**Kick-off memo: walking light-up unicorn toy**

Our toy buyers want a battery unicorn with wings for children of three and over. It walks on four legs, plays a tune and flashes lights in its mane and tail. A child leads it by a cord.

We plan 200,000 a year. It is a cheap product, sold on looks, and every gram and every operation counts.

**Targets**
- Size, wings fitted: at most 190 mm long, 190 mm high and 140 mm wide, to suit the retail box.
- Mass with cells: at most 220 g.
- Walking speed: at least 40 mm/s on a smooth, hard floor.
- Supply: 3 V from standard AA cells, about 0.8 W in play, 5 hours on a set.
- A child will hold the legs and force them. 30 N at any hoof, in any direction and at any point of the step, must break nothing. A held leg must not harm the motor.
- The lead is a 2 mm cord, tied on at the front. The toy must survive a 20 N tug on it.
- It must be possible to switch the toy off while it walks.
- Cells must come out only with a tool, and the fastener must stay with the toy.
- Toy safety to EN 71-1, electrical safety to EN 62115. Indoor use, dry.

**What we can make**
We mould small plastic goods and assemble them by hand. Our moulds open straight; a side slide has to earn its place. Assemblers work at a bench with simple nests and power screwdrivers, so parts should go in from one side and wiring should be tried before the body is closed.

Please come back with a layout, the drive worked out, and a plain statement of what meets these targets and what doesn't.

# The design

**What a walking toy asks of its drive**

At 220 g the toy weighs 2.2 N. If the hooves drag all of that at a friction of 0.5, the drive pushes with about 1.1 N. That is a small load. The child's is the large one: 30 N at a hoof is some fourteen times the toy's weight. So the legs and cranks are sized for hands, and the motor for walking.

**One crankshaft, two links**

Four legs have to swing, and at least two have to lift. A crankshaft at the shoulders and another at the hips would lift all four, but the second needs a gear train past the motor, which fills the space between. I use one crankshaft under the shoulders, with a 3 mm throw and its two pins half a turn apart.

Each foreleg rides on a crank pin through a nylon carrier. A slot in the carrier slides on a fixed 3 mm steel guide rod 12 mm above the shaft. The leg therefore rocks by asin(3/12) = 14.5 degrees each way, and rises 6 mm between the pin's lowest and highest points. An acetal link runs 62.5 mm back to a pin 12 mm above the hind leg's fixed hip, so the hind leg swings against the foreleg on its side and diagonal legs step together.

The price is that the hind hooves never lift. They slide forward and push back.

**Fitting motor and cells between the legs**

A 130-size motor is cheap and runs on 3 V. Its can is 25 mm long and its shaft adds 9.5 mm. Set crossways, it would need 34.5 mm, but the links' ribs leave only 21.8 mm between them. So it lies lengthwise, with its 15 mm flats across the toy, and a crown gear turns the drive through a right angle.

Two AA cells end to end are 100.6 mm long, and the trunk is about 99 mm. Side by side they take 29 mm of width and lie low in the belly, under the motor.

**Gearing, and a clutch for small hands**

The stages are 8:24, 10:30, 9:30 and 9:36, which makes 120:1. The motor's 8,000 rpm free becomes 67 rpm at the crank, and about 55 rpm walking.

With the pin at its lowest, a hoof moves 3 × 72/15 = 14.4 mm per radian of crank. At the design's 200 g, dragging takes 0.98 N × 14.4 mm = 14 mN·m and lifting takes at most 2.0 N × 3 mm = 6 mN·m. I rate the crank at 30 mN·m. The motor stalls at 1.3 mN·m, and with 65% passed by the gears that gives about 100 mN·m.

Without a clutch, 30 N on a foreleg in that pose would turn the crank with 0.43 N·m and put 48 N on one module 0.5 tooth. A clutch near the motor would be smaller, but would leave the last gears exposed. So it sits in the crank wheel. A spring presses the wheel with 8 N on ten ridges with 35-degree flanks at a mean radius of 5.3 mm. Without friction that would slip at 8 N × tan 35° × 5.3 mm = 30 mN·m, no more than the crank's rating. Friction should bring it near 0.06 N·m, which is under 7 N at the teeth. A held leg then leaves the motor turning.

Acetal runs against nylon at every mesh. The three middle gears turn on 2 mm steel pins in a greased polypropylene case. The cranks are acetal, pressed on a 4 mm steel hexagon.

**Legs that can be forced**

At the ends of the swing the crank is on dead centre and the clutch can't help.

- *Foreleg, along the body:* 30 N × 57/11.6 puts about 150 N on the guide rod. Its ends lie in saddles of the trunk, so this load goes into the shell.
- *Foreleg, sideways:* the crank pin sees 30 N × 57 mm. It tapers out to 8.2 mm at its root, where the stress is about 32 MPa.
- *Hind leg, along the body:* 30 N × 48/12 = 120 N on the drive pin. With its gussets the pin sees about 35 MPa, which is close for ABS.
- *Hind leg, sideways:* the hip post is only 4.9 mm thick at its root. The 0.24 mm of play in the bore lets the leg tip until its rim meets the trunk, so rim and screw should take the load.

**A body that opens down the middle**

Trunk, head, mane and tail are each split on the mid-plane. Wells, bosses and speaker holes then lie along the way the moulds open. The ears are the exception, and cost each head half one slide.

Body and legs are opaque pink ABS with 1.5 mm walls. Mane, tail and wings are tinted translucent polypropylene. Two red lamps sit in the head under the mane and one in the tail's root. The 27 mm speaker is behind thirteen holes in the left cheek. The cord's eyelet under the chin has a 3 mm bore, of which the chin leaves about 2.3 mm open.

Wings held straight out would span 2 × (18 + 69.5) = 175 mm, too wide for the box. Raised 55 degrees they span about 118 mm. They plug into slots and click in last.

**Processes at 200,000 a year**

Twenty-seven shapes are injection moulded, which pays at this volume and asks for draft and even walls. Contacts are stamped from strip and nickel-plated, springs are coiled, and the crankshaft is sawn from hexagon bar. Motor, pins, screws, speaker, switch, lamps and fuses are bought.

**Wiring that never crosses a joint**

The plus lead runs from a 0.75 A resettable fuse on the plus contact's tag to a slide switch on the rump, then to a board in the neck. A second fuse on the board, 0.25 A, is to guard the motor; it isn't in the model yet. The supply, motor and tail wires pass over the gear case under two ribs in the back; the rest go up the neck. All are soldered and tried before the body closes.

The switch knob stands under the tail. Up is off, so a finger coming from below, where the gap is widest, is meant to stop the toy.

**Assembly and service**

The gear case is built first. The left trunk half then lies in a nest and takes battery box, link, carrier, drive, switch, board and tail from above. The right half closes it with five screws, all from the right. Head, mane, legs, cells, door and wings follow. The owner opens only the battery door, whose one screw is held captive by a washer on its plain neck.

**Check against the brief**

- Size: met within 190 × 190 × 140 mm, about 174 mm long with a foreleg fully forward (184 mm with the tail set back for the switch), 167 mm high and 118 mm wide.
- Mass: not shown. The 200 g with cells is an estimate, too near the 220 g limit; the pieces' volumes and densities must be summed.
- Speed: to be tested. The hind hooves give 48 mm a turn × 55 rpm = 44 mm/s, and their sliding makes this uncertain.
- Supply: 3 V from two AA cells in series, met. Power: to be tested; motor 0.17 A, speaker 0.09 A and flashing lamps come to about 0.28 A, or 0.84 W.
- Five hours: to be tested; it takes about 4 Wh from the cells.
- 30 N at a hoof: to be tested. The hind legs' drive pins and hip posts are the weak spots. The pins need a thicker root, and the rim's share of the sideways load must be worked out: alone, a post would see about 130 MPa and break.
- Held leg: to be tested, since the clutch's torque depends on friction.
- Cord: 2 mm passes the 2.3 mm opening, met. The 20 N tug puts about 23 MPa in the eyelet; to be tested.
- Switching off: not met for an adult. The gap between rump and tail is only about 8 mm at the knob, tight for an adult's finger, which is some 15 mm thick. Before release the tail must stand 10 mm further back there, which makes the toy at most 174 + 10 = 184 mm long. Its curve from the root, its furrows and its pegs have to be worked out anew for that; the reach is then to be tested on a walking toy. The model below still has the tail in its old place, with the gap of about 8 mm.
- Cells behind a tool, captive screw: met as drawn, with a 2.3 mm thread behind a 1.7 mm washer bore; the washer's hold is to be tested.
- Tune and lights: open. Speaker and lamps are drawn, but the board is bare and its circuit has to be laid out.
- EN 71-1 and EN 62115: to be tested.
- Straight-opening moulds: met except for the two ear slides, which have yet to earn their place in the costing.
- Bench assembly: met for the trunk, which is filled from one side, and for the wiring, which is tried first. The left head half, mane, left legs, cells, door and wings go on from other sides: a miss, on which the buyer is still to be asked.
- Cost and output at 200,000 a year: not costed; both are due before release.

design.py (build123d, millimetres) builds the pieces and their assembly, and ends with product, the parts list, where each made piece names the folder of its shop programs. Its other words: bodies: what moves as one, the first standing still; joins: how the copies of a body hold; joints: a tree, each at 0 in the pose drawn; holds_by: the pair that keeps a setting, or hand, or load; stops: copies that meet at the end of a range; loops: pins that close a linkage; couples: gears, screws, belts and cables; cables: drawn only; order: each copy with the way it comes from, and how far; show: about six seconds of the product at work; along: threaded on before the wire is fixed; yearly: how many are made in a year; spec: the ratings, loads, sizes and flows of such a product; turn: leaves its place by turning; drives: what moves each axis; balances: it walks, flies, swims or balances. Part 1 of 3:

FILE: design.py
"""Walking light-up winged unicorn: one motor, a 120:1 reducer, a crankshaft under the shoulders and a link to each hind leg."""

import cmath
import math
from bisect import bisect
from functools import cache
from itertools import accumulate

from build123d import *


# Pieces are drawn in the side view: X forward, Y up, Z to the toy's right, which is the way the shells' moulds open.
# Left halves are drawn like right ones and mirrored.
RIGHT, LEFT = 1, -1
CUT = Mode.SUBTRACT
WALL = 1.5  # of the shells
DRAFT, FIT_DRAFT = 0.75, 0.6  # degrees, on bosses and ribs, and on faces that fit
LEAN = math.tan(math.radians(2))  # draft of the skins
SKIRT = 1.0  # skins run on so far under the parting plane
PLAY = 0.15  # between mouldings that nest
TIGHT = 0.04  # interference of pins that walls also keep in
LEAD_IN = 0.5  # chamfer at the mouths of bores, sockets and slots
CRUSH, CRUSH_RIB = 0.2, 0.35  # interference of pegs and crankshaft on the ribs in their sockets, and a rib's radius

# ---------------------------------------------------------------- skins
# A form is (rows, (sections, points on each), strokes...). A row is an arch over the parting plane:
# (ax, ay, bx, by, height, fullness at a, fullness at b, place of the crown from a to b); a tip is (x, y).
# A stroke is a ridge (+) or furrow (-) in the skin: (lift, (x, y, half width), ...).
TRUNK = (
    [(-47.3, 52),
     (-44, 67.5, -44, 38, 14, 2.4, 3),
     (-38, 75.5, -38, 32, 20, 2.7, 4.4),
     (-28, 79.3, -28, 30.1, 23.2, 3, 4.8),
     (-15, 78.4, -15, 29.8, 23.7, 3.2, 4.4),
     (0, 76.7, 0, 29.7, 23.8, 3.4, 4.2),
     (9, 77, 13, 29.8, 23.8, 3.3, 4.2),
     (14, 79, 28, 31, 23.3, 2.9, 3.9),
     (17, 81.3, 43, 39.5, 22.2, 2.5, 2.6),
     (19, 84, 51, 55.5, 19.8, 2.3, 2.1),
     (20.8, 87, 51.3, 71.5, 15.8, 2.2, 2),
     (22.3, 91, 49.7, 85, 12.5),
     (23, 95, 49, 94, 11.5),
     (23, 102, 49, 102, 11.5),
     (36, 112)],
    (64, 39),
    (-1.8, (22, 67, 6), (17, 60, 7.5), (16, 50, 7.5), (17, 42, 7)),  # soft edges of the legs' recesses
    (-1.2, (-18, 64, 5), (-14, 57, 6.5), (-13.5, 49, 6.5), (-14, 42, 6)))
HEAD = (
    [(12, 116.5),
     (17, 132.5, 17, 101, 18),
     (26, 141.3, 26, 92.3, 26, 2.2, 2),
     (37, 144, 37, 89.5, 27.8, 2.2, 2.1),
     (48, 143, 48, 90.7, 24.3, 2.1, 2.1),
     (55, 140, 56, 93.5, 18.5, 2, 2, 0.51),
     (59.5, 135.5, 60.5, 96.5, 13.9, 2, 2, 0.54),
     (62, 129, 62.5, 99.5, 11.5, 1.9, 2.1, 0.6),
     (63.5, 121.5, 64, 102, 10.5, 2, 2.2, 0.55),
     (65.3, 118.8, 65.6, 102.8, 10.1, 2.3, 2.2),
     (68.5, 118.5, 68.5, 103.7, 9.2, 2.5, 2.2, 0.45),
     (71.5, 116, 71.5, 106.7, 5.8, 2.3, 2.2, 0.45),
     (72.8, 111.8)],
    (76, 49),
    (0.6, (68.3, 115, 2.6), (67.5, 113.5, 2.6)),  # nostril
    (-0.9, (60.3, 104.6, 1.4), (61.5, 102.9, 1.7), (63, 101.8, 1.8)))  # smile
LIP = ([(52, 98), (56, 103, 56, 94.8, 7.6), (60, 102.4, 60, 95, 6.6), (63, 101.6, 63, 95.8, 4.2), (65, 99)], (18, 13))
TONGUE = ([(57.5, 102), (60, 104.6, 60, 99.4, 6.8), (62.5, 104.6, 62.5, 99.6, 5.2), (64.6, 104.2, 64.4, 100.4, 2.9), (65.7, 102.4)], (16, 13))
EAR = (
    [(30, 126),
     (32.5, 137, 20, 121, 4.2, 3, 3),
     (26, 142, 14, 126, 4.4, 3.6, 3.6),
     (19, 145, 9, 130.5, 4.4, 3.6, 3.6),
     (12.5, 146, 5.7, 136.5, 4.3, 3.2, 3.2),
     (8, 145.5, 4.8, 141, 3.6, 2.5, 2.5),
     (5.6, 144.2)],
    (40, 37),
    (-2.6, (21, 131, 5.5), (15.5, 136, 6.3), (9.7, 141.3, 2.6)))  # hollow
FORELEG = (
    [(0, 12),
     (8.4, 8.5, -8.6, 8.5, 8.3),
     (11.6, 0.5, -11.8, 0.5, 12.6, 2.2, 2.2),
     (9.8, -7, -10.4, -7, 12.6, 2.2, 2.2),
     (5.8, -15, -8.2, -15, 12, 2.3, 2.3),
     (5.2, -22, -8.6, -22, 13, 2.3, 2.3),
     (4.6, -29, -7.2, -29, 11.7, 2.3, 2.3),
     (7, -35, -8.8, -36, 13, 2.3, 2.3),
     (8, -39.5, -9.5, -41.5, 14, 2.3, 2.3),
     (7.8, -43, -7.8, -46, 12.5, 2.3, 2.3),
     (10.4, -46, -9, -48.3, 14.4, 2.3, 2.3),
     (12.2, -51.5, -9.7, -52.3, 15.4, 2.4, 2.4),
     (12, -55.3, -8.4, -55.3, 14.2, 2.4, 2.4),
     (1.8, -56.8)],
    (72, 21))
HIND_LEG = (
    [(0.5, 20),
     (9.2, 16.5, -8, 16.5, 9),
     (12.8, 8, -11.8, 8, 13.8, 2.2, 2.2),
     (10.2, 0, -10.2, 0, 13.2, 2.2, 2.2),
     (6, -6, -8.3, -7, 12, 2.3, 2.3),
     (5, -13, -11, -15, 13, 2.3, 2.3),
     (3.8, -21, -10.6, -22, 12, 2.3, 2.3),
     (5, -27, -13.3, -31, 13.6, 2.3, 2.3),
     (5, -31, -11.8, -36.5, 11.8, 2.3, 2.3),
     (8.5, -34.3, -12.8, -39, 13.6, 2.3, 2.3),
     (10.4, -42, -13, -43.3, 14.5, 2.4, 2.4),
     (10, -46.9, -11.2, -46.9, 13.1, 2.4, 2.4),
     (-0.6, -48.4)],
    (72, 21))
TAIL = (
    [(-30.5, 65.5),
     (-30.3, 74.7, -39.3, 68, 5.6),
     (-33.3, 79, -42.5, 72, 5.8),
     (-38.3, 84.5, -45.3, 73.3, 7.5),
     (-46, 90.3, -48.6, 74, 9),
     (-56, 91.3, -52, 73.2, 10),
     (-67, 83.3, -55.3, 70.4, 10.5),
     (-72.7, 72.7, -55.5, 65.7, 10.2),
     (-75, 62.5, -53.6, 61, 10.5),
     (-74.6, 53, -54.5, 52, 10),
     (-78, 48, -57.4, 42.2, 10),
     (-83.3, 42.2, -67.3, 33, 8.8),
     (-86.2, 35.8, -74.7, 25, 8),
     (-88, 33.7, -85, 21.3, 6.8),
     (-91, 33.6, -94, 23.7, 5.5),
     (-94.5, 35.7, -100.7, 30.8, 4),
     (-95.2, 39, -101.5, 38.3, 3.1),
     (-98, 42)],
    (100, 31),
    (-0.7, (-42, 83, 1.8), (-53, 86, 2.6), (-64, 78, 2.8), (-65, 66, 2.8), (-54, 54, 2.6)),
    (-0.6, (-49, 79.5, 1.8), (-56, 78.5, 2.6), (-60, 72, 2.6), (-56, 65.5, 2.4)),
    (-0.8, (-70, 72, 1.8), (-69.5, 59, 2.8), (-64, 50, 2.8), (-56, 45, 2.6)),
    (-1.0, (-74.5, 53, 2.8), (-69, 45, 3), (-62, 37, 2.8)),
    (-0.8, (-79, 47, 2.6), (-75, 39, 2.8), (-69, 32, 2.8)),
    (-0.6, (-84, 40, 2.4), (-81, 32, 2.6), (-77, 24, 2.4)))
MANE_ROWS = [
    (53, 143),
    (52.5, 152, 48, 139, 6.5),
    (47, 158.5, 43, 138, 9.5),
    (38, 164.3, 37, 138, 11, 2, 2, 0.55),
    (28, 164, 31, 137, 11, 1.8, 2, 0.6),
    (15.5, 157.3, 25.5, 134, 10.5, 1.7, 2, 0.65),
    (5.5, 147.5, 21.5, 130, 10, 1.7, 2, 0.65),
    (-2, 134.5, 18, 124, 10, 1.8, 2, 0.6),
    (-4.5, 121, 17.5, 117, 10.3),
    (-2, 108.5, 18.5, 109.5, 9.8),
    (2.3, 99.5, 20, 101, 8),
    (3, 92, 19.5, 93, 9),
    (5.7, 85.5, 17.5, 87, 7),
    (12, 81.7)]
MANE_FALL = [
    (-0.7, (13, 150, 1.8), (5, 140, 2.7), (1, 124, 2.7), (4.5, 107, 2.7), (10, 99, 2.2)),
    (-0.7, (11, 136, 1.8), (7, 126, 2.7), (8.5, 112, 2.7), (14, 100, 2.5), (14.5, 91, 2.4), (10.5, 88.5, 2.2), (8.5, 93, 2))]
MANE = {
    RIGHT: (MANE_ROWS, (100, 33), *MANE_FALL, (3.2, (20, 154.5, 5), (15, 151, 6), (13, 145.5, 5)), (1.6, (8.5, 146, 3.6), (5, 140, 4), (3.5, 131, 4), (3.5, 122, 4))),
    LEFT: (MANE_ROWS, (110, 37), *MANE_FALL,
           (1.7, (36, 156, 3.6), (34, 153, 4), (33.5, 149, 3.6)),
           (1.7, (29, 156, 3.6), (27.3, 153, 4), (27, 147, 3.6)),
           (1.4, (22, 153, 3.6), (20.5, 150, 4), (20.5, 145.5, 3.6)),
           (1.1, (49, 149.5, 3), (45.5, 151.5, 3.6), (40.5, 149, 3.6)),
           (-0.6, (49, 153.5, 1.8), (44.5, 157, 2.4), (39.5, 157.5, 2.4)),
           (-0.6, (44.5, 159.8, 1.6), (39, 161.6, 2.2), (31, 160.8, 2.2), (25, 159.5, 1.8)),
           (-0.7, (20, 156, 1.8), (16, 152, 2.4), (14.5, 146, 2.2)))}
FORELOCK = (
    [(32, 163),
     (38, 162, 25, 159.5, 8),
     (44, 159.5, 24, 152.5, 15, 2.1, 2.1),
     (48.5, 155.5, 30, 142.5, 19.7, 2.2, 2.2, 0.5),
     (52, 152, 42.5, 136.5, 20.7, 2.3, 2.3, 0.5),
     (55.5, 150, 53.5, 135.8, 18.3, 2.4, 2.2, 0.48),
     (58, 149.3, 59.3, 138, 14.3, 2.4, 2.1, 0.46),
     (60.3, 149, 62.2, 142, 10.5, 2.2, 2),
     (62.8, 146.5)],
    (56, 49),
    (-0.9, (31, 159, 1.8), (31.5, 152, 2.4), (38, 145.3, 2.4), (47, 142, 2.2), (56, 142, 1.8)),
    (-0.9, (36.5, 159, 1.8), (37.5, 153, 2.4), (43.5, 148, 2.4), (51, 146, 2.2), (57, 146, 1.6)),
    (-1.1, (42, 157.5, 2), (46, 153, 2.6), (51, 150.3, 2.2)))
REAR_LOCK = ([(19, 153), (21, 149, 11.5, 150.5, 11), (21.5, 144, 10.5, 144.5, 14), (21.5, 140, 12.5, 138.5, 12), (19, 135.5)], (22, 19))
SIDE_LOCK = ([(24.3, 160.5), (27, 157.5, 18, 156.8, 9), (27.5, 153, 16, 152, 13.5), (29, 148, 18.3, 146, 13.5), (31, 144, 23, 141.7, 11.5), (28.7, 138.7)], (26, 21))
# The wing in its own plane: X forward, Y from the root outward, Z through it to the lower side.
WING_ARM = (
    [(3, -4),
     (6.8, 1, -0.8, 0.5, 4.2, 3.6, 3.6),
     (6.9, 7, -2.5, 7, 4.3, 3.4, 3.4),
     (8.6, 17, -5.5, 18, 4.4, 2.8, 2.4, 0.4),
     (11, 31, -7.5, 28.5, 4.5, 3, 2.4, 0.4),
     (9, 40.5, -9, 33, 4.5, 3, 2.4, 0.4),
     (2.3, 46.3, -11.3, 35, 4.4, 3, 2.4, 0.4),
     (-11, 50, -17, 37.5, 4.1, 2.8, 2.4, 0.45),
     (-21, 55.5, -27, 41.3, 3.9, 2.6, 2.4),
     (-27.5, 63, -36.5, 46, 3.7, 2.6, 2.4),
     (-33, 69.5, -41, 55.5, 3.4, 2.6, 2.4),
     (-39.3, 68)],
    (72, 29),
    (-0.5, (3, 6, 1.5), (4, 18, 2), (6, 31, 2), (3, 40, 2), (-9, 45, 1.8), (-20, 49, 1.5)),
    (-0.5, (0.5, 9, 1.4), (-1, 19, 1.9), (-2.5, 30, 1.9), (-4.5, 38.5, 1.9), (-14, 41.8, 1.6)))
FEATHERS = [
    ([(1, 30), (-5, 36, -4, 23, 2.6, 2.6, 2.6), (-19, 41, -19, 24.5, 3, 2.6, 2.6), (-29, 46, -31, 27.5, 3, 2.6, 2.6), (-35.5, 49, -40, 34.5, 2.7, 2.6, 2.6), (-42.3, 44)], (24, 13)),
    ([(2, 19), (-3, 25.5, -3, 12, 2.3, 2.6, 2.6), (-17, 28, -17, 11.7, 2.7, 2.6, 2.6), (-27, 29.5, -28.5, 15, 2.5, 2.6, 2.6), (-33.7, 23.5)], (22, 13)),
    ([(3.5, 6), (0, 14, -0.5, 1.5, 2, 2.6, 2.6), (-7, 15.5, -7.5, 2.3, 2.4, 2.6, 2.6), (-14, 16, -15, 5.3, 2.2, 2.6, 2.6), (-19, 11.3)], (18, 13))]

# ---------------------------------------------------------------- axes and legs
CRANK, THROW = (32.2, 56), 3  # crankshaft and its crank radius
GUIDE_UP, GUIDE_D, GUIDE_LENGTH = 12, 3, 32  # guide rod over the crankshaft; its ends carry the gear case in the trunk
GUIDE_BOSS_D, SADDLE_Z = 6.2, 13.8
GUIDE = (CRANK[0], CRANK[1] + GUIDE_UP)
HIP, HIP_ARM = (-30, 48.6), 12  # the hind leg's pivot, and its drive pin above it
LINK_LENGTH = 62.5
CRANK_TURN = -4  # degrees from the right crank hanging straight down
FORE_LEAN, HIND_LEAN = 13.5, 2.5  # the legs' forward set against their levers
PITCH, LIFT = 2.7, 1.39  # the trunk's stance on its right forehoof and both hind hooves
FORE_FLOOR, HIND_FLOOR, LEG_GAP = 17.7, 19.6, 0.5  # floors of the recesses, and the legs' gap to them
RECESSES = [((32, 57), 16, FORE_FLOOR), ((-29.3, 55), 15.8, HIND_FLOOR)]  # centre of the arch, its radius, floor
RECESS_FLARE = 38
WINDOW_D = 21  # opening behind each shoulder
BELLY_SEAM = (-22, 25, 36.5, 0.7, 0.4)  # the line along each flank over the door: from and to along X, height, width, depth
PIVOT_D, PIVOT_END, PIVOT_PLAY = 4.7, 26.6, 0.24  # crank pins and hip posts at their ends
CRANK_PIN_TAPER = 6.5
LEG_WELL_D, LEG_HUB_D, END_PLAY = 6.8, 9.2, 0.3
DRIVE_PIN_D, DRIVE_PIN_BORE, DRIVE_PIN_ROOT, DRIVE_PIN_END = 6, 3.2, 8.6, 11.5
SLEEVE_D, SLEEVE_FLATS, SLEEVE_END, SOCKET_D, KEY_PLAY = 10.2, 8.8, 24.8, 12.8, 0.06  # the carrier's keyed post in the foreleg
CRANK_Z, CARRIER_Z, LINK_Z = (6.3, 7.45, 11.3), (11.5, 13.3), (13.5, 15.3)  # the crank's flange and face, and the layers beyond
CRANK_FLANGE_D, JOURNAL_D, CRANK_HUB_D, CRANK_GROOVE = 16.4, 14.6, 8.4, (11.8, 9)  # the groove's diameter and floor
SHAFT_HEX, SHAFT_LENGTH = 4, 20
LINK_WIDTH, LINK_RIB, EYE_WALL, CARRIER_WIDTH = 5.2, (1.8, 2.6), 1.5, 8
CARRIER_FOOT_D = 18
LINK_TRACK = (HIP[1] + HIP_ARM - 0.2, 10.1, 1.1)  # two rails keep the link's rear eye behind the hind leg's slot: middle, gap, thickness

# ---------------------------------------------------------------- fastenings
SCREW_D, PILOT_D, CLEAR_D, WELL_D = 2.3, 1.9, 2.5, 5.2
SCREW_LENGTH, LONG_SCREW_LENGTH = 8, 14
DOOR_SCREW_LENGTH, DOOR_SCREW_NECK = 10, (1.6, 2.6)  # the plain neck's diameter and length
BOSS_D, WELL_BOSS_D, SEAT = 5, 7.4, 2.8
KEEPER_D, KEEPER_BORE, KEEPER_THICK = 4.5, 1.7, 0.5  # the washer that is pushed over the thread, spins on that neck and keeps the screw in the door
PEG_D, PEG_LENGTH, PEG_BOSS_D, PEG_STEM_D, PEG_RIB = 2.4, 3.6, 4.6, 2.7, (4, 1)  # the rib up the peg's stem: width, thickness
RUMP_SCREW = (-36.5, 70.5)
BELLY_SCREWS = [(33.8, 40.6), (-40.2, 40.2)]  # behind the right legs, at both ends of the battery box
TRUNK_SCREWS = [(44.8, 83), (14, 76), RUMP_SCREW, *BELLY_SCREWS]
CHEST_PEG, TAIL_KEY = (43.2, 47.5), (-40.3, 63.8)  # the second goes through the tail's lug
HEAD_SCREW = (27.3, 127.5)
HEAD_BOSS_BORE = 4.5  # the left boss is cored to the cheek, by a pin that steps down so deep
HEAD_PEGS = [(55.5, 108), (53, 132)]

# ---------------------------------------------------------------- neck, head, mane, tail, switch, wings
NECK_X, NECK_RADII = 36, (13, 11.5)
BULKHEAD_Y, FLANGE_THICK, FLANGE_RADII, FLANGE_X = (97, 98.4), 1.4, (14.5, 13.4), 37.4  # the head's hold on the neck
HORN_FOOT, HORN_SLANT = (54, 140.5), 21
HORN = [(5.9, -4), (5.3, 5.2), (4.3, 12), (2.9, 21.3)]  # radius and height at its foot, two rings and tip
HORN_RING = 0.3
EAR_ROOT, EAR_WAY, EAR_TILT = (23.5, 131.5, 15.5), 142, 14
HEART, HEART_WIDTH, HEART_TOP, HEART_DOME = (16, 135), 9, 22.2, 8
EYE_CORNERS = [(60.6, 119.4), (45.5, 127.3)]
EYE_LIDS = [[(58.8, 125.5), (54.8, 129.7), (50, 130)], [(48.5, 121), (53.5, 117.3), (57.7, 117.3)]]
EYE_PROUD, EYE_GROOVE = 0.4, (0.08, 0.4)  # the groove round it: its width as a share of the eye, and its depth
EYELET, EYELET_BORE, EYELET_WIRE = (54, 91.6), 3, 1.9
GRILLE, GRILLE_D, GRILLE_TURN, GRILLE_RINGS = (33.7, 108.8), 1.7, 85, [(0, 1), (5, 4), (10, 8)]  # radius and count of each ring, in the left cheek
SPEAKER, SPEAKER_D, SPEAKER_Z, SPEAKER_POSTS = (34.5, 112.4), 27, (15.5, 17.5), (335, 75, 170)
MANE_LAMPS = [((33.6, 141.9), 100), ((14.2, 121.6), 168)]  # flange and aim of each
FINS, FIN_D, FIN_THICK = [((42.5, 148), 85), ((7.8, 113.5), 187)], 6.4, 1.2  # lugs on the crown and the nape that the mane is pegged through
MANE_PEG, MANE_GAP = (11.3, 92.5), 0.25
TAIL_ROOT, TAIL_WAY, TAIL_HOLE_D, TAIL_SUNK = (-37.9, 75.5), 127, 12.4, 4.5
TAIL_LUG_D, TAIL_KEY_D, TAIL_LUG_THICK = 8.6, 5.2, 1.5  # round the rump's screw boss and the peg under it
TAIL_PEGS, TAIL_LAMP = [(-61, 78), (-63.5, 54), (-82, 28.5)], ((-44.5, 81.3), 150)
SWITCH = (-44.4, 49.6)  # its red knob stands out of the rump under the tail; up is off, so a finger stops the toy from below, where the gap is widest
WING_ROOT, WING_TILT = (0, 72.7, 18), 35
WING_TAB = (-1.1, 7.1, -4, 0.6, 4.3)  # from and to along X, from and to along the wing, thickness
WING_PLAY, WING_STOP = 0.08, (1.6, -1.2, 1)  # the stop lug's width, its face along the wing and its height
PRONG_THICK, PRONG_HIGH, PRONG_END, BARB, BARB_AT = 1.1, 3, -9.8, 0.55, -8  # each wing clicks in with 9 N, and its square barbs keep it there
BARB_ROOM = 0.2  # between the barbs and the cheeks that they catch under, with the wing pushed home
WING_TONGUE, WING_REST = (3.8, -6), (1.3, 64.8, 69.4, 14.3)  # the tongue's width and where it starts to thin; the gear case's two ribs under it: thickness, from and to along Y, reach
WING_SOLID = 20  # the arm is hollow from here outward
WING_SEAT = (63.7, 66.3, 69.9)  # heights at which the slot's cheeks, outer lip and inner lip begin

# ---------------------------------------------------------------- gearing
MODULE, PRESSURE, SHIFT, BACKLASH = 0.5, 20, 0.4, 0.05
MOTOR_TEETH, CROWN_TEETH, SECOND_TEETH, THIRD_TEETH, WHEEL_TEETH = 8, (24, 10), (30, 9), (30, 9), 36
TRAIN_WAYS = (141.5, 210.5, 169)  # from each axis to the one before it
PIN_D, PIN_BORE, PIN_LENGTH, PIN_FOOT = 2, 2.1, 16, -6.8
WHEEL_Z, THIRD_Z, SECOND_Z, CROWN_Z, GEAR_FOOT, GEAR_TOP = (-2, 1.2), (1.8, 3.9), (4.5, 7), (1.75, 2.85, 4.05), -3, 7.4
CROWN_RADII, CROWN_TOOTH, HUB_D, CROWN_FOOT, SECOND_FOOT = (5.8, 6.8), (0.25, 1), 3.8, 1.55, 0.9
WHEEL_HUB_D, WHEEL_HUB_END, WHEEL_POCKET = 8.8, -3.5, (13.9, 0.1)  # the pocket's diameter and floor
CLUTCH_TORQUE = 0.06
CLUTCH_RADII, CLUTCH_FACE, CLUTCH_RIDGES, RIDGE_HIGH, RIDGE_TIP, RIDGE_SLOPE = (4.4, 6.4), 0.2, 10, 0.7, 0.3, 35
CLUTCH_SLEEVE_D, CLUTCH_SLEEVE_END, CLUTCH_KEY = 6.3, 4.4, (2, 0.9)  # a key at each end sets the cranks half a turn apart: width, height
CLUTCH_SPRING_D, CLUTCH_WIRE, CLUTCH_COILS, CLUTCH_FREE = 11, 0.8, 3, 13
CLUTCH_FITTED = CRANK_GROOVE[1] + WHEEL_Z[0]
MOTOR_D, MOTOR_FLATS, MOTOR_LENGTH, MOTOR_SHAFT, MOTOR_BACK = 20, 15, 25, 9.5, 11  # 130 size; its face so far behind the crown's axis
MOTOR_NOSE, MOTOR_BOSS, MOTOR_TAGS = (6, 1.6), (10, 2), (-3.6, 6, 3.5)
PINION_FROM, PINION_WIDTH, PINION_BORE = 2.8, 4, 1.92
CASE_INSIDE, CASE_WALL, BEARING_D, BEARING_END = 7.6, 1.2, 18.8, 10.5
CASE_SIDE = CASE_INSIDE + CASE_WALL
CASE_SCREWS, CASE_BOSS_D, SPIGOT = [(41, 69.3), (-2.8, 51.4), (-2.8, 68.6)], 5.6, (3.7, 1.2)  # spigots round the first two lead the right half on to the pins and the guide rod
CASE_PEGS, CASE_PEG_D, CASE_PEG_BORE, CASE_PEG_LENGTH = [(-16, 67.6), (15.5, 67.1)], 4.6, 2, 3.6
WIRE_RIBS, WIRE_RIB_Y = (-22, -8), 73.1  # under the back; the wires are tucked between them and the gear case

# ---------------------------------------------------------------- cells, door and electrics
CELL_D, CELL_LENGTH, CELL_Y, CELL_Z = 14.3, 50.3, 39.5, 7.35  # IEC LR6 (AA)
BAY_X, BAY_HALF, BAY_TOP, BOX_WALL = (-33.3, 21.8), 14.9, 47, 1.2
BOX_LUG = (-10, 10, 19.5, 1.4)  # from and to along X, reach, thickness
DOOR_X, DOOR_TOP, DOOR_HALF, DOOR_GAP = (-36.5, 23), 36.5, 16.1, 0.2
CONTACT_THICK, CONTACT_WIDTH, CONTACT_Y, TAG_WIDTH, TAG_TOP, TAG_HOLE = 0.4, 11, (DOOR_TOP + 0.1, 45.5), 3.4, 51.8, 1.2  # the plates end flush with the box's rim, clear of the door
CONTACT_RADIUS, TAG_HOLE_Y = 0.4, TAG_TOP - TAG_WIDTH / 2
DIMPLE_D, DIMPLE_HIGH = 2.2, 0.6  # reaches a cell's pip past the slot's lips, or centres a spring
CONTACT_BARB = (0.3, 5.7, 7.7)  # height, and from and to up the edge
SPRING_D, SPRING_WIRE, SPRING_COILS, SPRING_FREE = 4.4, 0.4, 3, 6.5  # it presses with 4 N
SPRING_FITTED = BAY_X[1] - BAY_X[0] - 2 * CONTACT_THICK - DIMPLE_HIGH - CELL_LENGTH
DOOR_SCREW, DOOR_LUG, DOOR_SEAT, DOOR_TONGUE = 26.7, 4.3, 34.7, (1.6, 4, 1.2)  # tongue: reach, half width, thickness
DOOR_GRIP = (19.5, 4.5, 26.4, 31.4)  # the finger tab under the belly: place, half width, lower and upper edge
SWITCH_BODY, SWITCH_KNOB, SWITCH_TRAVEL = (11, 5.5, 5), (3, 6), 3
FUSE, FUSE_D, FUSE_THICK, FUSE_LEAD, FUSE_PITCH = (-36.2, -13.4), 6.9, 2.6, 0.5, 5  # its X and Z, behind the plus contact
BOARD_X, BOARD_Y, BOARD_SIZE, BOARD_THICK = 40.5, 86, (18, 22), 1.2
PAD_PITCH, PAD_ROW, PAD_HOLE = 2.6, 9, 0.8
WIRE_D = 0.9


def polar(at, length, way):
    """The point so far from another, in the direction way (degrees)."""
    return at[0] + length * math.cos(math.radians(way)), at[1] + length * math.sin(math.radians(way))


def bearing(a, b):
    return math.degrees(math.atan2(b[1] - a[1], b[0] - a[0]))


THIRD = polar(CRANK, MODULE * (WHEEL_TEETH + THIRD_TEETH[1]) / 2, TRAIN_WAYS[0])
SECOND = polar(THIRD, MODULE * (THIRD_TEETH[0] + SECOND_TEETH[1]) / 2, TRAIN_WAYS[1])
CROWN = polar(SECOND, MODULE * (SECOND_TEETH[0] + CROWN_TEETH[1]) / 2, TRAIN_WAYS[2])
MOTOR = (CROWN[0] - MOTOR_BACK, CROWN[1])
MOTOR_PLANE = Plane((*MOTOR, 0), x_dir=(0, 1, 0), z_dir=(1, 0, 0))
WING_PLANE = Plane(WING_ROOT).rotated((WING_TILT, 0, 0))
TAIL_PLANE = Plane((*TAIL_ROOT, 0)).rotated((0, 0, TAIL_WAY))
HORN_PLANE = Plane((*HORN_FOOT, 0)).rotated((0, 0, -HORN_SLANT))
EAR_PLANE = Plane(EAR_ROOT).rotated((0, 0, EAR_WAY))


# ---------------------------------------------------------------- lofting the skins
def through(knots, values):
    """A smooth curve through the values that doesn't overshoot a step."""
    gaps = [b - a for a, b in zip(knots, knots[1:])]
    rates = [(b - a) / g for a, b, g in zip(values, values[1:], gaps)]
    slopes = [(p * h + q * g) / (g + h) for p, q, g, h in zip(rates, rates[1:], gaps, gaps[1:])]
    slopes = [math.copysign(min(abs(s), 2.5 * abs(p), 2.5 * abs(q)), s) for s, p, q in zip(slopes, rates, rates[1:])]
    slopes = [2 * rates[0] - slopes[0], *slopes, 2 * rates[-1] - slopes[-1]]

    def value(s):
        k = min(bisect(knots, s), len(gaps)) - 1
        t, g = (s - knots[k]) / gaps[k], gaps[k]
        return (1 - t) ** 2 * ((1 + 2 * t) * values[k] + t * g * slopes[k]) + t * t * ((3 - 2 * t) * values[k + 1] + (t - 1) * g * slopes[k + 1])

    return value


def spaced(items, steps, count):
    """So many items at even distances along a chain of them."""
    run, out = [0, *accumulate(steps)], []
    for i in range(count):
        k = min(bisect(run, s := run[-1] * i / (count - 1)), len(steps)) - 1
        out.append(tuple(a + (b - a) * (s - run[k]) / steps[k] for a, b in zip(items[k], items[k + 1])))
    return out


def arch(x, y, turn, half, high, full_a, full_b, crown, count):
    """Points on one section, from foot a over the crown to foot b."""
    points = []
    for k in range(count):
        t = math.pi / 2 * (1 - math.cos(math.pi * k / (count - 1)))
        full, reach = (full_a, crown) if t < math.pi / 2 else (full_b, crown - 1)
        c, s = abs(math.cos(t)), abs(math.sin(t))
        r = (c**full + s**full) ** (-1 / full)
        across = half * (2 * crown - 1 - 2 * reach * r * c)
        points.append((x + across * math.cos(turn), y + across * math.sin(turn), (high + SKIRT) * r * s - SKIRT))
    return points


def arches(rows, along, across):
    """Sections at even steps from tip to tip. Widths and heights are blended as squares, which rounds the tips."""
    ways = [complex(r[2] - r[0], r[3] - r[1]) for r in rows[1:-1]]
    turns = accumulate((cmath.phase(b / a) for a, b in zip(ways, ways[1:])), initial=cmath.phase(ways[0]))
    table = [((r[0] + r[2]) / 2, (r[1] + r[3]) / 2, t, abs(w / 2) ** 2, (r[4] + SKIRT) ** 2, *r[5:], *(2, 2, 0.5)[len(r) - 5 :]) for r, w, t in zip(rows[1:-1], ways, turns)]
    table = [(*rows[0], table[0][2], 0, 0, *table[0][5:]), *table, (*rows[-1], table[-1][2], 0, 0, *table[-1][5:])]
    knots = [0, *accumulate(math.dist(a[:2], b[:2]) for a, b in zip(table, table[1:]))]
    curves = [through(knots, column) for column in zip(*table)]

    def section(s, count):
        x, y, turn, half, high, *shape = (curve(s) for curve in curves)
        return arch(x, y, turn, math.sqrt(max(half, 0)), math.sqrt(max(high, 0)) - SKIRT, *shape, count)

    fine = [knots[-1] * (1 - math.cos(math.pi * k / 800)) / 2 for k in range(801)]
    fine = [(s, ends) for s in fine if (ends := section(s, 3))[1][2] > -0.4 * SKIRT]
    steps = [sum(map(math.dist, a, b)) for (_, a), (_, b) in zip(fine, fine[1:])]
    sections = [section(s, 161) for s, in spaced([(s,) for s, _ in fine], steps, along)]
    return [spaced(points, list(map(math.dist, points, points[1:])), across) for points in sections]


def relief(x, y, strokes):
    """How far ridges (+) and furrows (-) lift the skin there. A stroke is (lift, (x, y, half width), ...)."""
    total, p = 0, complex(x, y)
    for lift, *beads in strokes:
        nearest = 1
        for (ax, ay, ar), (bx, by, br) in zip(beads, beads[1:]):
            a, way = complex(ax, ay), complex(bx - ax, by - ay)
            t = min(max(((p - a) / way).real, 0), 1)
            nearest = min(nearest, abs(p - a - t * way) / (ar + (br - ar) * t))
        total += lift * (1 - nearest**2) ** 2
    return total


def flowing(stroke):
    """The stroke with its corners rounded off."""
    lift, *beads = stroke
    if len(beads) > 2:
        curves = [through(range(len(beads)), column) for column in zip(*beads)]
        beads = [tuple(curve(k / 4) for curve in curves) for k in range(4 * len(beads) - 3)]
    return lift, *beads


def net(form, grow=0.0, plain=False):
    """The points of a skin, grown outward (+) or inward (-); plain leaves its strokes off."""
    rows, (along, across), *strokes = form
    grid, strokes = arches(rows, along, across), [] if plain else [flowing(s) for s in strokes]

    def normal(i, j):
        u = Vector(grid[min(i + 1, along - 1)][j]) - Vector(grid[max(i - 1, 0)][j])
        return u.cross(Vector(grid[i][min(j + 1, across - 1)]) - Vector(grid[i][max(j - 1, 0)])).normalized()

    def point(i, j):
        (x, y, z), (nx, ny, nz) = grid[i][j], normal(i, j) * outward
        lift = grow + relief(x, y, strokes)
        z += lift * nz * min(1, (z + SKIRT) / (2 * SKIRT))
        return x + nx * (lift - LEAN * z), y + ny * (lift - LEAN * z), z

    outward = math.copysign(1, normal(along // 2, across // 2).Z)
    return [[point(i, j) for j in range(across)] for i in range(along)]


def skin(form, grow=0.0, plain=False):
    """The solid half body of a form."""
    grid = net(form, grow, plain)
    for end in (0, -1):  # the two end sections are flat, so that they can be capped
        a, b, count = Vector(grid[end][0]), Vector(grid[end][-1]), len(grid[end]) - 1
        grid[end] = [a + (b - a) * (1 - math.cos(t)) / 2 + Vector(0, 0, 0.4 * SKIRT * math.sin(t)) for t in (math.pi * k / count for k in range(count + 1))]
    return Solid.make_loft([Wire([Edge.make_spline(p, parameters=list(range(len(p)))), Edge.make_line(p[-1], p[0])]) for p in grid])


# ---------------------------------------------------------------- features that the mouldings share
def post(at, d, z0, z1, flare=DRAFT):
    """A round post along Z, d across at z0. It widens toward z1 by flare (degrees)."""
    plane, high = Plane((*at, z0), z_dir=(0, 0, z1 - z0)), abs(z1 - z0)
    return Solid.make_cone(d / 2, d / 2 + high * math.tan(math.radians(flare)), high, plane) if flare else Solid.make_cylinder(d / 2, high, plane)


def block(x0, x1, y0, y1, z0, z1, flare=DRAFT):
    """A block with these sides at z0. It widens toward z1 by flare (degrees)."""
    levels = (z0, 0), (z1, abs(z1 - z0) * math.tan(math.radians(flare)))
    return Solid.make_loft([Wire.make_polygon([(x0 - g, y0 - g, z), (x1 + g, y0 - g, z), (x1 + g, y1 + g, z), (x0 - g, y1 + g, z)]) for z, g in levels], ruled=True)


def lead_in(at, d, z, inward, size=LEAD_IN):
    """The chamfer at the mouth z of a bore that runs inward (1 or -1) along Z."""
    return post(at, d - 0.4, z + inward * (size + 0.2), z - inward * 0.1, 45)


def slot_lead_in(x0, x1, y0, y1, z, inward=1):
    """The same for a slot with these sides."""
    return block(x0 + 0.2, x1 - 0.2, y0 + 0.2, y1 - 0.2, z + inward * (LEAD_IN + 0.2), z - inward * 0.1, 45)


def link_track(x0, x1, top, foot):
    """The two rails that the link's rear eye runs between."""
    y, gap, thick = LINK_TRACK
    with BuildPart() as track:
        add([block(x0, x1, y + way * (gap + thick) / 2 - thick / 2, y + way * (gap + thick) / 2 + thick / 2, top, foot, FIT_DRAFT) for way in (1, -1)])
        add(slot_lead_in(x0 - 2, x1 + 2, y - gap / 2, y + gap / 2, top, math.copysign(1, foot - top)), mode=CUT)
    return track.part


def oval(x, radii, y0, y1):
    """An upright oval column on the parting plane."""
    return Solid.extrude(Face(Wire([Edge.make_ellipse(*radii, Plane((x, y0, 0), x_dir=(1, 0, 0), z_dir=(0, 1, 0)))])), (0, y1 - y0, 0))


def aimed(at, way):
    """A frame on the parting plane whose Z points along way."""
    return Plane((*at, 0), x_dir=(0, 0, -1), z_dir=(*polar((0, 0), 1, way), 0))


def under():
    """All that lies under the parting plane."""
    return Solid.make_box(260, 260, 25, Plane((-140, -80, -25)))


def moulded(outside, inside):
    """What is left between a shell's outside and its inside; pegs and hubs may reach under the parting plane."""
    with BuildPart() as shell:
        add(outside)
        add(Solid.make_box(250, 250, 15, Plane((-135, -75, -15 - SKIRT / 2))))
        add(inside, mode=CUT)
    return shell.part


def handed(part, side):
    return part if side == RIGHT else mirror(part, about=Plane.XY)


def pilot(at, z0, z1):
    """A cored hole for a tapping screw, with its mouth at z0."""
    return post(at, PILOT_D, z0, z1, -FIT_DRAFT)


def pivot(at, z0, play=0.0, base=0.0, taper=FIT_DRAFT):
    """A crank pin or hip post from z0 to its end, or with play the bore that runs on it; base is the height of the piece's origin."""
    return post(at, PIVOT_D + play, PIVOT_END - base, z0 - base, taper)


def peg_boss(at, side, foot=0, toward=None):
    """The right half's socket, or the left half's stem with the peg that is pressed into it. A socket has three ribs that crush, or is a slot toward the peg that locates."""
    with BuildPart() as boss:
        if side == RIGHT:
            add(post(at, PEG_BOSS_D, foot, 32))
            with BuildSketch(Plane.XY.offset(foot)), Locations(at):
                if toward in (None, at):
                    Circle(PEG_D / 2 + 0.1)
                    with PolarLocations((PEG_D - CRUSH) / 2 + CRUSH_RIB, 3):
                        Circle(CRUSH_RIB, mode=CUT)
                else:
                    SlotCenterToCenter(0.6, PEG_D - CRUSH, rotation=bearing(at, toward))
            extrude(amount=15, taper=FIT_DRAFT, mode=CUT)
        else:
            wide, thick = PEG_RIB
            add([post(at, PEG_STEM_D, foot, 32, FIT_DRAFT), post(at, PEG_D, foot + 1, -foot, 0), post(at, PEG_D, -foot, -foot - PEG_LENGTH, -FIT_DRAFT)])
            add(block(at[0] - thick / 2, at[0] + thick / 2, at[1] - wide / 2, at[1] + wide / 2, foot, 32, FIT_DRAFT))
            chamfer(boss.edges().sort_by(Axis.Z)[0], 0.3)
    return boss.part


def screw_boss(at, side, step=0, bore=0):
    """The boss round the right half's well, or the left half's, which is cored to the wall and may be bored clear at its mouth."""
    with BuildPart() as boss:
        add(post(at, BOSS_D, 0, 32))
        if step:
            chamfer(boss.edges().sort_by(Axis.Z)[0], 0.3)
        if side == RIGHT:
            add(post(at, WELL_BOSS_D, step, 32))
        else:
            add(pilot(at, bore, 28), mode=CUT)
            if bore:
                add(post(at, CLEAR_D + 0.1, 0, bore, -FIT_DRAFT), mode=CUT)
    return boss.part


def screw_well(at):
    return [post(at, WELL_D, SEAT, 32), post(at, CLEAR_D, -2, SEAT + 1, 0)]


def lamp_seat(at, way):
    """A rib for a 3 mm LED, and the groove for its flange with the hole for its dome and leads."""
    rib = Plane((*at, 0)).rotated((0, 0, way)) * block(-1.6, 1.6, -3.2, 3.2, 0, 16)
    return rib, [aimed(at, way) * post((0, 0), d, -half, half, 0) for d, half in ((3.2, 2.6), (3.95, 0.56))]


# ---------------------------------------------------------------- trunk
def recess(centre, radius, floor):
    """The arch that a leg swings in, open downward."""
    with BuildPart() as arch_:
        with BuildSketch(Plane.XY.offset(floor + 8)), Locations((centre[0], centre[1] - 20)):
            SlotCenterToCenter(40, 2 * (radius + 8 * math.tan(math.radians(RECESS_FLARE))), rotation=90)
        extrude(amount=-8, taper=RECESS_FLARE)
    return arch_.part


def wing_slot():
    """The room for the wing's tab, with the notch that its stop lug seats in."""
    (x0, x1, y0, y1, thick), (wide, face, high) = WING_TAB, WING_STOP
    with BuildPart() as slot:
        add(block(x0 - WING_PLAY, x1 + WING_PLAY, y0 - 2.5, y1 + 5, -WING_PLAY, thick + WING_PLAY, -FIT_DRAFT))
        add(block((x0 + x1 - wide) / 2 - PLAY, (x0 + x1 + wide) / 2 + PLAY, face, y1 + 4, -high - PLAY, 1, FIT_DRAFT))
    return WING_PLANE * slot.part


def wing_seat():
    """Two cheeks, which the barbs catch under, and two lips. The lips stand at different heights, so that the slanted slot needs no slide."""
    (x0, x1, _, _, thick), (cheeks, outer_lip, inner_lip) = WING_TAB, WING_SEAT
    between = block(x0 + 0.09 - WING_PLAY, x1 - 0.09 + WING_PLAY, cheeks - 1, inner_lip, 22, 5, FIT_DRAFT)
    with BuildPart() as seat:
        add(block(x0 - 1.4, x1 + 1.4, cheeks, 80, 13.8, 30))
        add(between - WING_PLANE * block(x0 - 1, x1 + 1, -20, 20, thick + WING_PLAY, 20, 0), mode=CUT)
        add(block(x0 + 0.1 - WING_PLAY, x1 - 0.1 + WING_PLAY, cheeks - 1, outer_lip, 30, 5, FIT_DRAFT), mode=CUT)
        add(WING_PLANE * block(x0 - 3, x1 + 3, -20, BARB_AT, -5, 10, 0), mode=CUT)
    return seat.part


def switch_seat():
    """A well for the switch, with a rib that it rests on and a notch for its tags."""
    (x, y), (long, wide, deep) = SWITCH, SWITCH_BODY
    with BuildPart() as seat:
        add(block(x - 5, x + deep + 1.3, y - long / 2 - 1.3, y + long / 2 + 1.3, 0, 25))
        add(block(x - 0.1, x + deep + 0.1, y - long / 2 - 0.1, y + long / 2 + 0.1, -1, 26, -FIT_DRAFT), mode=CUT)
        add(slot_lead_in(x - 0.1, x + deep + 0.1, y - long / 2 - 0.1, y + long / 2 + 0.1, 0), mode=CUT)
        add(block(x + 1, x + deep + 2, y - long / 2 + 1, y + long / 2 - 1, -1, 1.5, 0), mode=CUT)
        add(block(x - 1, x + deep + 1, y - 0.55, y + 0.55, wide / 2 + 0.1, 24, FIT_DRAFT))
    return seat.part


def saddle():
    """Takes an end of the guide rod, and with it the load of the foreleg under it; it is open toward the shoulder's window."""
    (x, y), outer, inner = GUIDE, GUIDE_BOSS_D / 2, (GUIDE_D + PLAY) / 2
    with BuildPart() as seat:
        add([post(GUIDE, GUIDE_BOSS_D, SADDLE_Z, 20), block(x - outer + 0.05, x + outer - 0.05, y - 3, y, SADDLE_Z, 20)])
        add([post(GUIDE, 2 * inner, SADDLE_Z, 21, -FIT_DRAFT), lead_in(GUIDE, 2 * inner, SADDLE_Z, 1, 0.4)], mode=CUT)
        add(block(x - 5, x + 5, y - 6, y - 1.2, SADDLE_Z - 1, 21, -DRAFT), mode=CUT)
    return seat.part


def case_socket(at):
    """For a peg of the gear case."""
    with BuildPart() as socket:
        add(post(at, CASE_PEG_D + 2.4, CASE_SIDE + 0.1, 30))
        add([post(at, CASE_PEG_D + PLAY, CASE_SIDE, 31, -FIT_DRAFT), lead_in(at, CASE_PEG_D + PLAY, CASE_SIDE + 0.1, 1, 0.4)], mode=CUT)
    return socket.part


def door_outline(grow, y0, y1, draft=0):
    """The battery door's plan with the lug for its screw, from its top at y1 down to y0."""
    with BuildPart() as prism:
        with BuildSketch(Plane.XZ.offset(-y1)) as plan:
            with Locations((sum(DOOR_X) / 2, 0)):
                RectangleRounded(DOOR_X[1] - DOOR_X[0] + 2 * grow, 2 * (DOOR_HALF + grow), 2.5 + grow)
            with Locations((DOOR_SCREW - 5, 0)):
                SlotCenterToCenter(10, 2 * (DOOR_LUG + grow))
        extrude(amount=y1 - y0, taper=draft)
    return prism.part


def door_opening():
    """The door's outline with its gap, drafted for the trunk's core."""
    with BuildPart() as opening:
        add(door_outline(DOOR_GAP + 0.2, 25, DOOR_TOP + 0.5))
        add(block(DOOR_X[0] - DOOR_GAP - 0.19, DOOR_SCREW + DOOR_LUG + DOOR_GAP + 0.19, 20, DOOR_TOP + 0.2, -1, 20, -FIT_DRAFT), mode=Mode.INTERSECT)
    return opening.part


@cache
def trunk_skin():
    """The outside that both halves share."""
    neck_top, (x0, x1, seam, wide, deep) = BULKHEAD_Y[1] + PLAY + FLANGE_THICK, BELLY_SEAM
    with BuildPart() as trunk:
        add(skin(TRUNK))
        add(block(x0, x1, seam, seam + wide, FORE_FLOOR, 26, 2) - skin(TRUNK, -deep), mode=CUT)
        for y in (BULKHEAD_Y[0] - PLAY - FLANGE_THICK, BULKHEAD_Y[1] + PLAY):
            add(oval(FLANGE_X, FLANGE_RADII, y - 1, y + 3) & block(15, 60, y, y + FLANGE_THICK + 0.1, -SKIRT / 2, 15, -0.6))
        add(block(15, 60, neck_top - 0.1, 120, -2, 20), mode=CUT)
        add([recess(*r) for r in RECESSES], mode=CUT)
        add(post(CRANK, WINDOW_D, FORE_FLOOR - WALL - 0.5, 25), mode=CUT)
        add(pivot(HIP, HIND_FLOOR - 0.5))
        add(pilot(HIP, PIVOT_END, HIND_FLOOR - WALL - 0.5), mode=CUT)
        with BuildSketch(Plane.XY.offset(HIND_FLOOR - 3 * WALL)), Locations((HIP[0] - 0.15, HIP[1] + HIP_ARM - 0.4)):
            SlotOverall(2 * THROW + DRIVE_PIN_ROOT + 1.3, DRIVE_PIN_D + 2)  # for the hind leg's drive pin; its ends stop a leg that is forced
        extrude(amount=8, mode=CUT)
        add(wing_slot(), mode=CUT)
    return trunk.part


@cache
def trunk_outside(side):
    with BuildPart() as trunk:
        add(trunk_skin())
        if side == RIGHT:
            for at in TRUNK_SCREWS:
                add(screw_well(at), mode=CUT)
    return trunk.part


@cache
def trunk_room():
    """The inside that both halves share: seats for gear case, battery box, switch, board and wing."""
    (x, y), (knob, _) = SWITCH, SWITCH_KNOB
    lug0, lug1, lug_reach, lug_thick = BOX_LUG
    board_x, board_y = (BOARD_X - BOARD_THICK - PLAY, BOARD_X + PLAY), (BOARD_Y - BOARD_SIZE[1] / 2 - PLAY, BOARD_Y + BOARD_SIZE[1] / 2 + PLAY)
    with BuildPart() as room:
        add(skin(TRUNK, -WALL))
        add([recess(centre, radius + 0.9, floor - WALL) for centre, radius, floor in RECESSES], mode=CUT)
        add(wing_seat(), mode=CUT)
        add(wing_slot() & block(-10, 20, 60, WING_SEAT[2], 5, 30, 0))
        add([saddle(), *map(case_socket, CASE_PEGS)], mode=CUT)
        add(block(lug0 - 1.3, lug1 + 1.3, DOOR_TOP - 1.2, DOOR_TOP + lug_thick + 1.4, DOOR_HALF + 0.4, 30), mode=CUT)
        add(block(lug0 - 0.1, lug1 + 0.1, DOOR_TOP, DOOR_TOP + lug_thick + 0.2, DOOR_HALF, lug_reach + 0.1, -FIT_DRAFT))
        add(slot_lead_in(lug0 - 0.1, lug1 + 0.1, DOOR_TOP, DOOR_TOP + lug_thick + 0.2, DOOR_HALF + 0.4))
        add(block(DOOR_X[0] - 7, DOOR_X[0] + 1, 28, DOOR_TOP - DOOR_TONGUE[2] - 0.15, 0, 30), mode=CUT)
        add(switch_seat(), mode=CUT)
        add(block(x - 4, x + 1, y - (knob + SWITCH_TRAVEL) / 2 - 0.3, y + (knob + SWITCH_TRAVEL) / 2 + 0.3, -1, knob / 2 + 0.2, 0))
        add(block(board_x[0] - 1.1, board_x[1] + 1.1, board_y[0] - 1.1, board_y[1] + 1.1, BOARD_SIZE[0] / 2 - 1.3, 30), mode=CUT)
        add([block(*board_x, *board_y, 1, BOARD_SIZE[0] / 2 + PLAY, 0), slot_lead_in(*board_x, *board_y, BOARD_SIZE[0] / 2 - 1.3)])
        add(door_opening())
        add(aimed(TAIL_ROOT, TAIL_WAY) * post((0, 0), TAIL_HOLE_D, -TAIL_SUNK - 0.3, 2, 0))
        add(under())
    return room.part


@cache
def trunk_inside(side):
    """The rump's screw clamps the tail's lugs between two ribs. The left half lies underneath in assembly, and has the rails for its link and the ribs for the wires."""
    clamp = Plane((*RUMP_SCREW, 0)).rotated((0, 0, bearing(RUMP_SCREW, TAIL_KEY)))
    with BuildPart() as room:
        add(trunk_room())
        add([screw_boss(at, side, TAIL_LUG_THICK * (at == RUMP_SCREW)) for at in TRUNK_SCREWS], mode=CUT)
        add([peg_boss(CHEST_PEG, side), peg_boss(TAIL_KEY, side, TAIL_LUG_THICK)], mode=CUT)
        add(clamp * block(BOSS_D / 2 - 0.4, math.dist(RUMP_SCREW, TAIL_KEY) - (1.8 if side == RIGHT else 0), -0.5, 0.5, TAIL_LUG_THICK - TIGHT, 30, FIT_DRAFT), mode=CUT)
        if side == LEFT:
            add(Plane((*BELLY_SCREWS[1], 0)).rotated((0, 0, 220)) * block(PILOT_D / 2 + 0.5, BOSS_D, -1.2, 1.2, 0, 20), mode=CUT)  # a web from the rear belly boss to the rump
            add(link_track(HIP[0] - 4.5, HIP[0] + 7, CASE_SIDE + 0.3, 30), mode=CUT)
            add([block(x - 0.6, x + 0.6, WIRE_RIB_Y, 80, 0.5, 30, FIT_DRAFT) for x in WIRE_RIBS], mode=CUT)
    return room.part


def make_trunk_right():
    return moulded(trunk_outside(RIGHT), trunk_inside(RIGHT))


def make_trunk_left():
    return mirror(moulded(trunk_outside(LEFT), trunk_inside(LEFT)), about=Plane.XY)


# ---------------------------------------------------------------- head
def horn(grow=0.0):
    """A cone with a round tip, stepped at its two rings."""
    tip, top = HORN[-1]
    rings = [(r + grow - step, h + step / 2) for r, h in HORN[1:-1] for step in ((0,) if grow else (0, HORN_RING))]
    with BuildPart() as cone:
        with BuildSketch(HORN_PLANE):
            with BuildLine():
                flank = Polyline((0, HORN[0][1]), (HORN[0][0] + grow, HORN[0][1]), *rings, (tip + grow, top))
                cap = ThreePointArc(flank @ 1, polar((0, top - 0.3), tip + grow, 48), (0, top + tip + grow - 0.3))
                Line(cap @ 1, flank @ 0)
            make_face()
        revolve(axis=Axis(HORN_PLANE.origin, HORN_PLANE.y_dir))
    return cone.part.rotate(Axis(HORN_PLANE.origin, HORN_PLANE.y_dir), 90)

def ear():
    return (skin(EAR) - under()).translate((0, 0, EAR_ROOT[2])).rotate(Axis(EAR_ROOT, EAR_PLANE.y_dir), -EAR_TILT)


def heart():
    lobe = HEART_WIDTH / 4
    with BuildPart() as boss:
        with BuildSketch(Plane((*HEART, HEART_TOP - 3.4))):
            with BuildLine():
                for way in (1, -1):
                    ThreePointArc((0, 0.9 * lobe), (way * 1.3 * lobe, 1.55 * lobe), (way * 2 * lobe, 0.3 * lobe))
                    ThreePointArc((way * 2 * lobe, 0.3 * lobe), (way * 1.3 * lobe, -lobe), (0, -1.8 * lobe))
            make_face()
        extrude(amount=4)
        with Locations((*HEART, HEART_TOP - HEART_DOME)):
            Sphere(HEART_DOME, rotation=(0, -90, 0), mode=Mode.INTERSECT)
    return boss.part


def almond(size):
    """The eye's outline at so many times its size, drawn through the face."""
    middle = sum(map(Vector, EYE_CORNERS + EYE_LIDS[0] + EYE_LIDS[1]), Vector()) / 8
    front, rear, *lids = (middle + (Vector(p) - middle) * size for p in EYE_CORNERS + EYE_LIDS[0] + EYE_LIDS[1])
    with BuildPart() as prism:
        with BuildSketch(Plane.XY.offset(5)):
            with BuildLine():
                Spline(front, *lids[:3], rear)
                Spline(rear, *lids[3:], front)
            make_face()
        extrude(amount=25, dir=(0, 0, 1))
    return prism.part


@cache
def head_skin():
    """The outside that both halves share."""
    with BuildPart() as head:
        add(skin(HEAD))
        add(almond(1 + EYE_GROOVE[0]) - skin(HEAD, -EYE_GROOVE[1], plain=True), mode=CUT)
        add(almond(1 - EYE_GROOVE[0]) & skin(HEAD, EYE_PROUD, plain=True))
        for feature in (skin(LIP), skin(TONGUE), horn(), ear(), heart()):
            add(feature)
        with Locations((*EYELET, 0)):
            Torus((EYELET_BORE + EYELET_WIRE) / 2, EYELET_WIRE / 2, rotation=(0, 0, 90))
        for at, way in FINS:
            with BuildSketch(Plane.XY.offset(-SKIRT / 4)), Locations(polar(at, -3, way)):
                SlotCenterToCenter(6, FIN_D, rotation=way)
            extrude(amount=FIN_THICK + SKIRT / 4)
            add(post(at, PEG_D + 0.2, -2, 2, 0), mode=CUT)
    return head.part


@cache
def head_outside(side):
    with BuildPart() as head:
        add(head_skin())
        if side == RIGHT:
            add(screw_well(HEAD_SCREW), mode=CUT)
        else:
            add([post(polar(GRILLE, radius, GRILLE_TURN + 360 * k / count), GRILLE_D, 15, 32, 0) for radius, count in GRILLE_RINGS for k in range(count)], mode=CUT)
    return head.part


@cache
def head_room():
    """The inside that both halves share: the bulkhead that sits between the neck's flanges, and the lamps' seats."""
    with BuildPart() as room:
        add(skin(HEAD, -WALL))
        add(skin(LIP, -WALL))
        add(horn(-WALL))
        add(block(27, 53, BULKHEAD_Y[0] + 0.2, BULKHEAD_Y[1] - 0.2, 0, 25, 0.6), mode=CUT)
        add(oval(NECK_X - 0.1, [r + 0.75 for r in NECK_RADII], 80, BULKHEAD_Y[0] - 0.3))
        add(oval(NECK_X, [r + PLAY for r in NECK_RADII], 90, BULKHEAD_Y[1] + 2))
        for at, way in MANE_LAMPS:
            rib, bore = lamp_seat(at, way)
            add(rib, mode=CUT)
            add(bore)
        add(under())
    return room.part


@cache
def head_inside(side):
    with BuildPart() as room:
        add(head_room())
        add([screw_boss(HEAD_SCREW, side, bore=HEAD_BOSS_BORE), *(peg_boss(at, side) for at in HEAD_PEGS)], mode=CUT)
        if side == LEFT:
            seat = post(SPEAKER, SPEAKER_D + 0.2, 10, SPEAKER_Z[1], 0)
            add([post(polar(SPEAKER, SPEAKER_D / 2 + 0.2, way), 3.2, SPEAKER_Z[0], 32) - seat for way in SPEAKER_POSTS], mode=CUT)
    return room.part


def make_head_right():
    return moulded(head_outside(RIGHT), head_inside(RIGHT))


def make_head_left():
    return mirror(moulded(head_outside(LEFT), head_inside(LEFT)), about=Plane.XY)


# ---------------------------------------------------------------- mane and tail
def mane_forms(side):
    return [MANE[side], FORELOCK, SIDE_LOCK, REAR_LOCK] if side == RIGHT else [MANE[side]]


@cache
def mane_outside(side):
    with BuildPart() as mane:
        for form in mane_forms(side):
            add(skin(form))
    return mane.part


@cache
def mane_inside(side):
    """The mane's hollow, and the head and horn that it lies on."""
    with BuildPart() as room:
        for form in mane_forms(side):
            add(skin(form, -WALL))
        add(skin(HEAD, MANE_GAP, plain=True))
        add(horn(MANE_GAP + 0.2))
        add(HORN_PLANE * block(-1, 20, -8, 20, -2, HORN[0][0], -5))
        add(under())
        add([*(peg_boss(at, side, FIN_THICK + 0.1) for at, _ in FINS), peg_boss(MANE_PEG, side)], mode=CUT)
    return room.part


def make_mane_right():
    return moulded(mane_outside(RIGHT), mane_inside(RIGHT))


def make_mane_left():
    return mirror(moulded(mane_outside(LEFT), mane_inside(LEFT)), about=Plane.XY)


@cache
def tail_outside():
    with BuildPart() as tail:
        add(skin(TAIL))
        add(TAIL_PLANE * block(-20, -TAIL_SUNK, -10, 10, -2, 10), mode=CUT)
        add(block(RUMP_SCREW[0] + 4.8, 0, 60, 90, -2, 10), mode=CUT)
        add(post(RUMP_SCREW, TAIL_LUG_D, -SKIRT / 4, TAIL_LUG_THICK, 0))
        with BuildSketch(Plane.XY.offset(-SKIRT / 4)):
            SlotArc(Edge.make_line(RUMP_SCREW, TAIL_KEY), TAIL_KEY_D)
        extrude(amount=TAIL_LUG_THICK + SKIRT / 4)
        add([post(RUMP_SCREW, TAIL_LUG_D - 0.4, TAIL_LUG_THICK, 10), post(RUMP_SCREW, BOSS_D + 0.2, -2, 2, 0), post(TAIL_KEY, PEG_D + PLAY, -2, 2, 0)], mode=CUT)
    return tail.part


@cache
def tail_inside(side):
    rib, bore = lamp_seat(*TAIL_LAMP)
    with BuildPart() as room:
        add(skin(TAIL, -WALL))
        add([post(RUMP_SCREW, TAIL_LUG_D - 0.7, 0, 10), TAIL_PLANE * post((-1.2, 3.2), 6, 0, 10), rib], mode=CUT)
        add(bore)
        add(under())
        add([peg_boss(at, side, toward=TAIL_PEGS[1]) for at in TAIL_PEGS], mode=CUT)
    return room.part


def make_tail_right():
    return moulded(tail_outside(), tail_inside(RIGHT))


def make_tail_left():
    return mirror(moulded(tail_outside(), tail_inside(LEFT)), about=Plane.XY)


# ---------------------------------------------------------------- wings
@cache
def wing_outside():
    """Arm, feathers and tab. The tab ends in a tongue, which bears on the gear case, between two barbed prongs."""
    (x0, x1, y0, y1, thick), (tongue, thins) = WING_TAB, WING_TONGUE
    middle, flank, catch = (x0 + x1) / 2, (x1 - x0) / 2 - 0.05, BARB_AT - BARB_ROOM
    prong = [(flank, y0 + 1), (flank, catch), (flank + BARB, catch), (flank + BARB, BARB_AT - 0.5), (flank - 0.1, PRONG_END), (flank - PRONG_THICK, PRONG_END), (flank - PRONG_THICK, y0 + 1)]
    with BuildPart() as wing:
        for form in (WING_ARM, *FEATHERS):
            add(skin(form))
        add(block(x0, x1, y0, y1, 0, thick, -FIT_DRAFT))
        with BuildSketch(Plane((middle, 0, 0))):
            Polygon(*prong[::-1], align=None)
            mirror(about=Plane.YZ)
        extrude(amount=PRONG_HIGH)
        with BuildSketch(Plane.YZ.offset(middle)):
            Polygon((PRONG_END - 0.1, 0), (y0 + 1, 0), (y0 + 1, thick), (thins, thick), (PRONG_END - 0.05, PRONG_HIGH - 0.2), align=None)
        blade = extrude(amount=tongue, both=True, mode=Mode.PRIVATE)
        add(blade & block(middle - tongue / 2, middle + tongue / 2, PRONG_END - 1, y1, 0, thick + 1, -FIT_DRAFT))
    return wing.part


@cache
def wing_inside():
    (x0, x1, _, y1, _), (wide, face, high) = WING_TAB, WING_STOP
    with BuildPart() as room:
        add(skin(WING_ARM, -WALL, plain=True))
        add(block(-20, 20, -10, WING_SOLID, -2, 10, 10), mode=CUT)
        add(under())
        add(block((x0 + x1 - wide) / 2, (x0 + x1 + wide) / 2, face, y1, 0, -high, 0), mode=CUT)
    return room.part


def make_wing_right():
    return moulded(wing_outside(), wing_inside())


def make_wing_left():
    return mirror(make_wing_right(), about=Plane.XY)


# ---------------------------------------------------------------- legs: the origin is on the screw, in the plane of the rim
FORE_RIM, HIND_RIM = FORE_FLOOR + LEG_GAP, HIND_FLOOR + LEG_GAP


@cache
def leg_outside(fore):
    seat = PIVOT_END - END_PLAY - (FORE_RIM if fore else HIND_RIM)
    with BuildPart() as leg:
        add(skin(FORELEG if fore else HIND_LEG))
        add(post((0, 0), LEG_WELL_D, seat, 20), mode=CUT)
    return leg.part
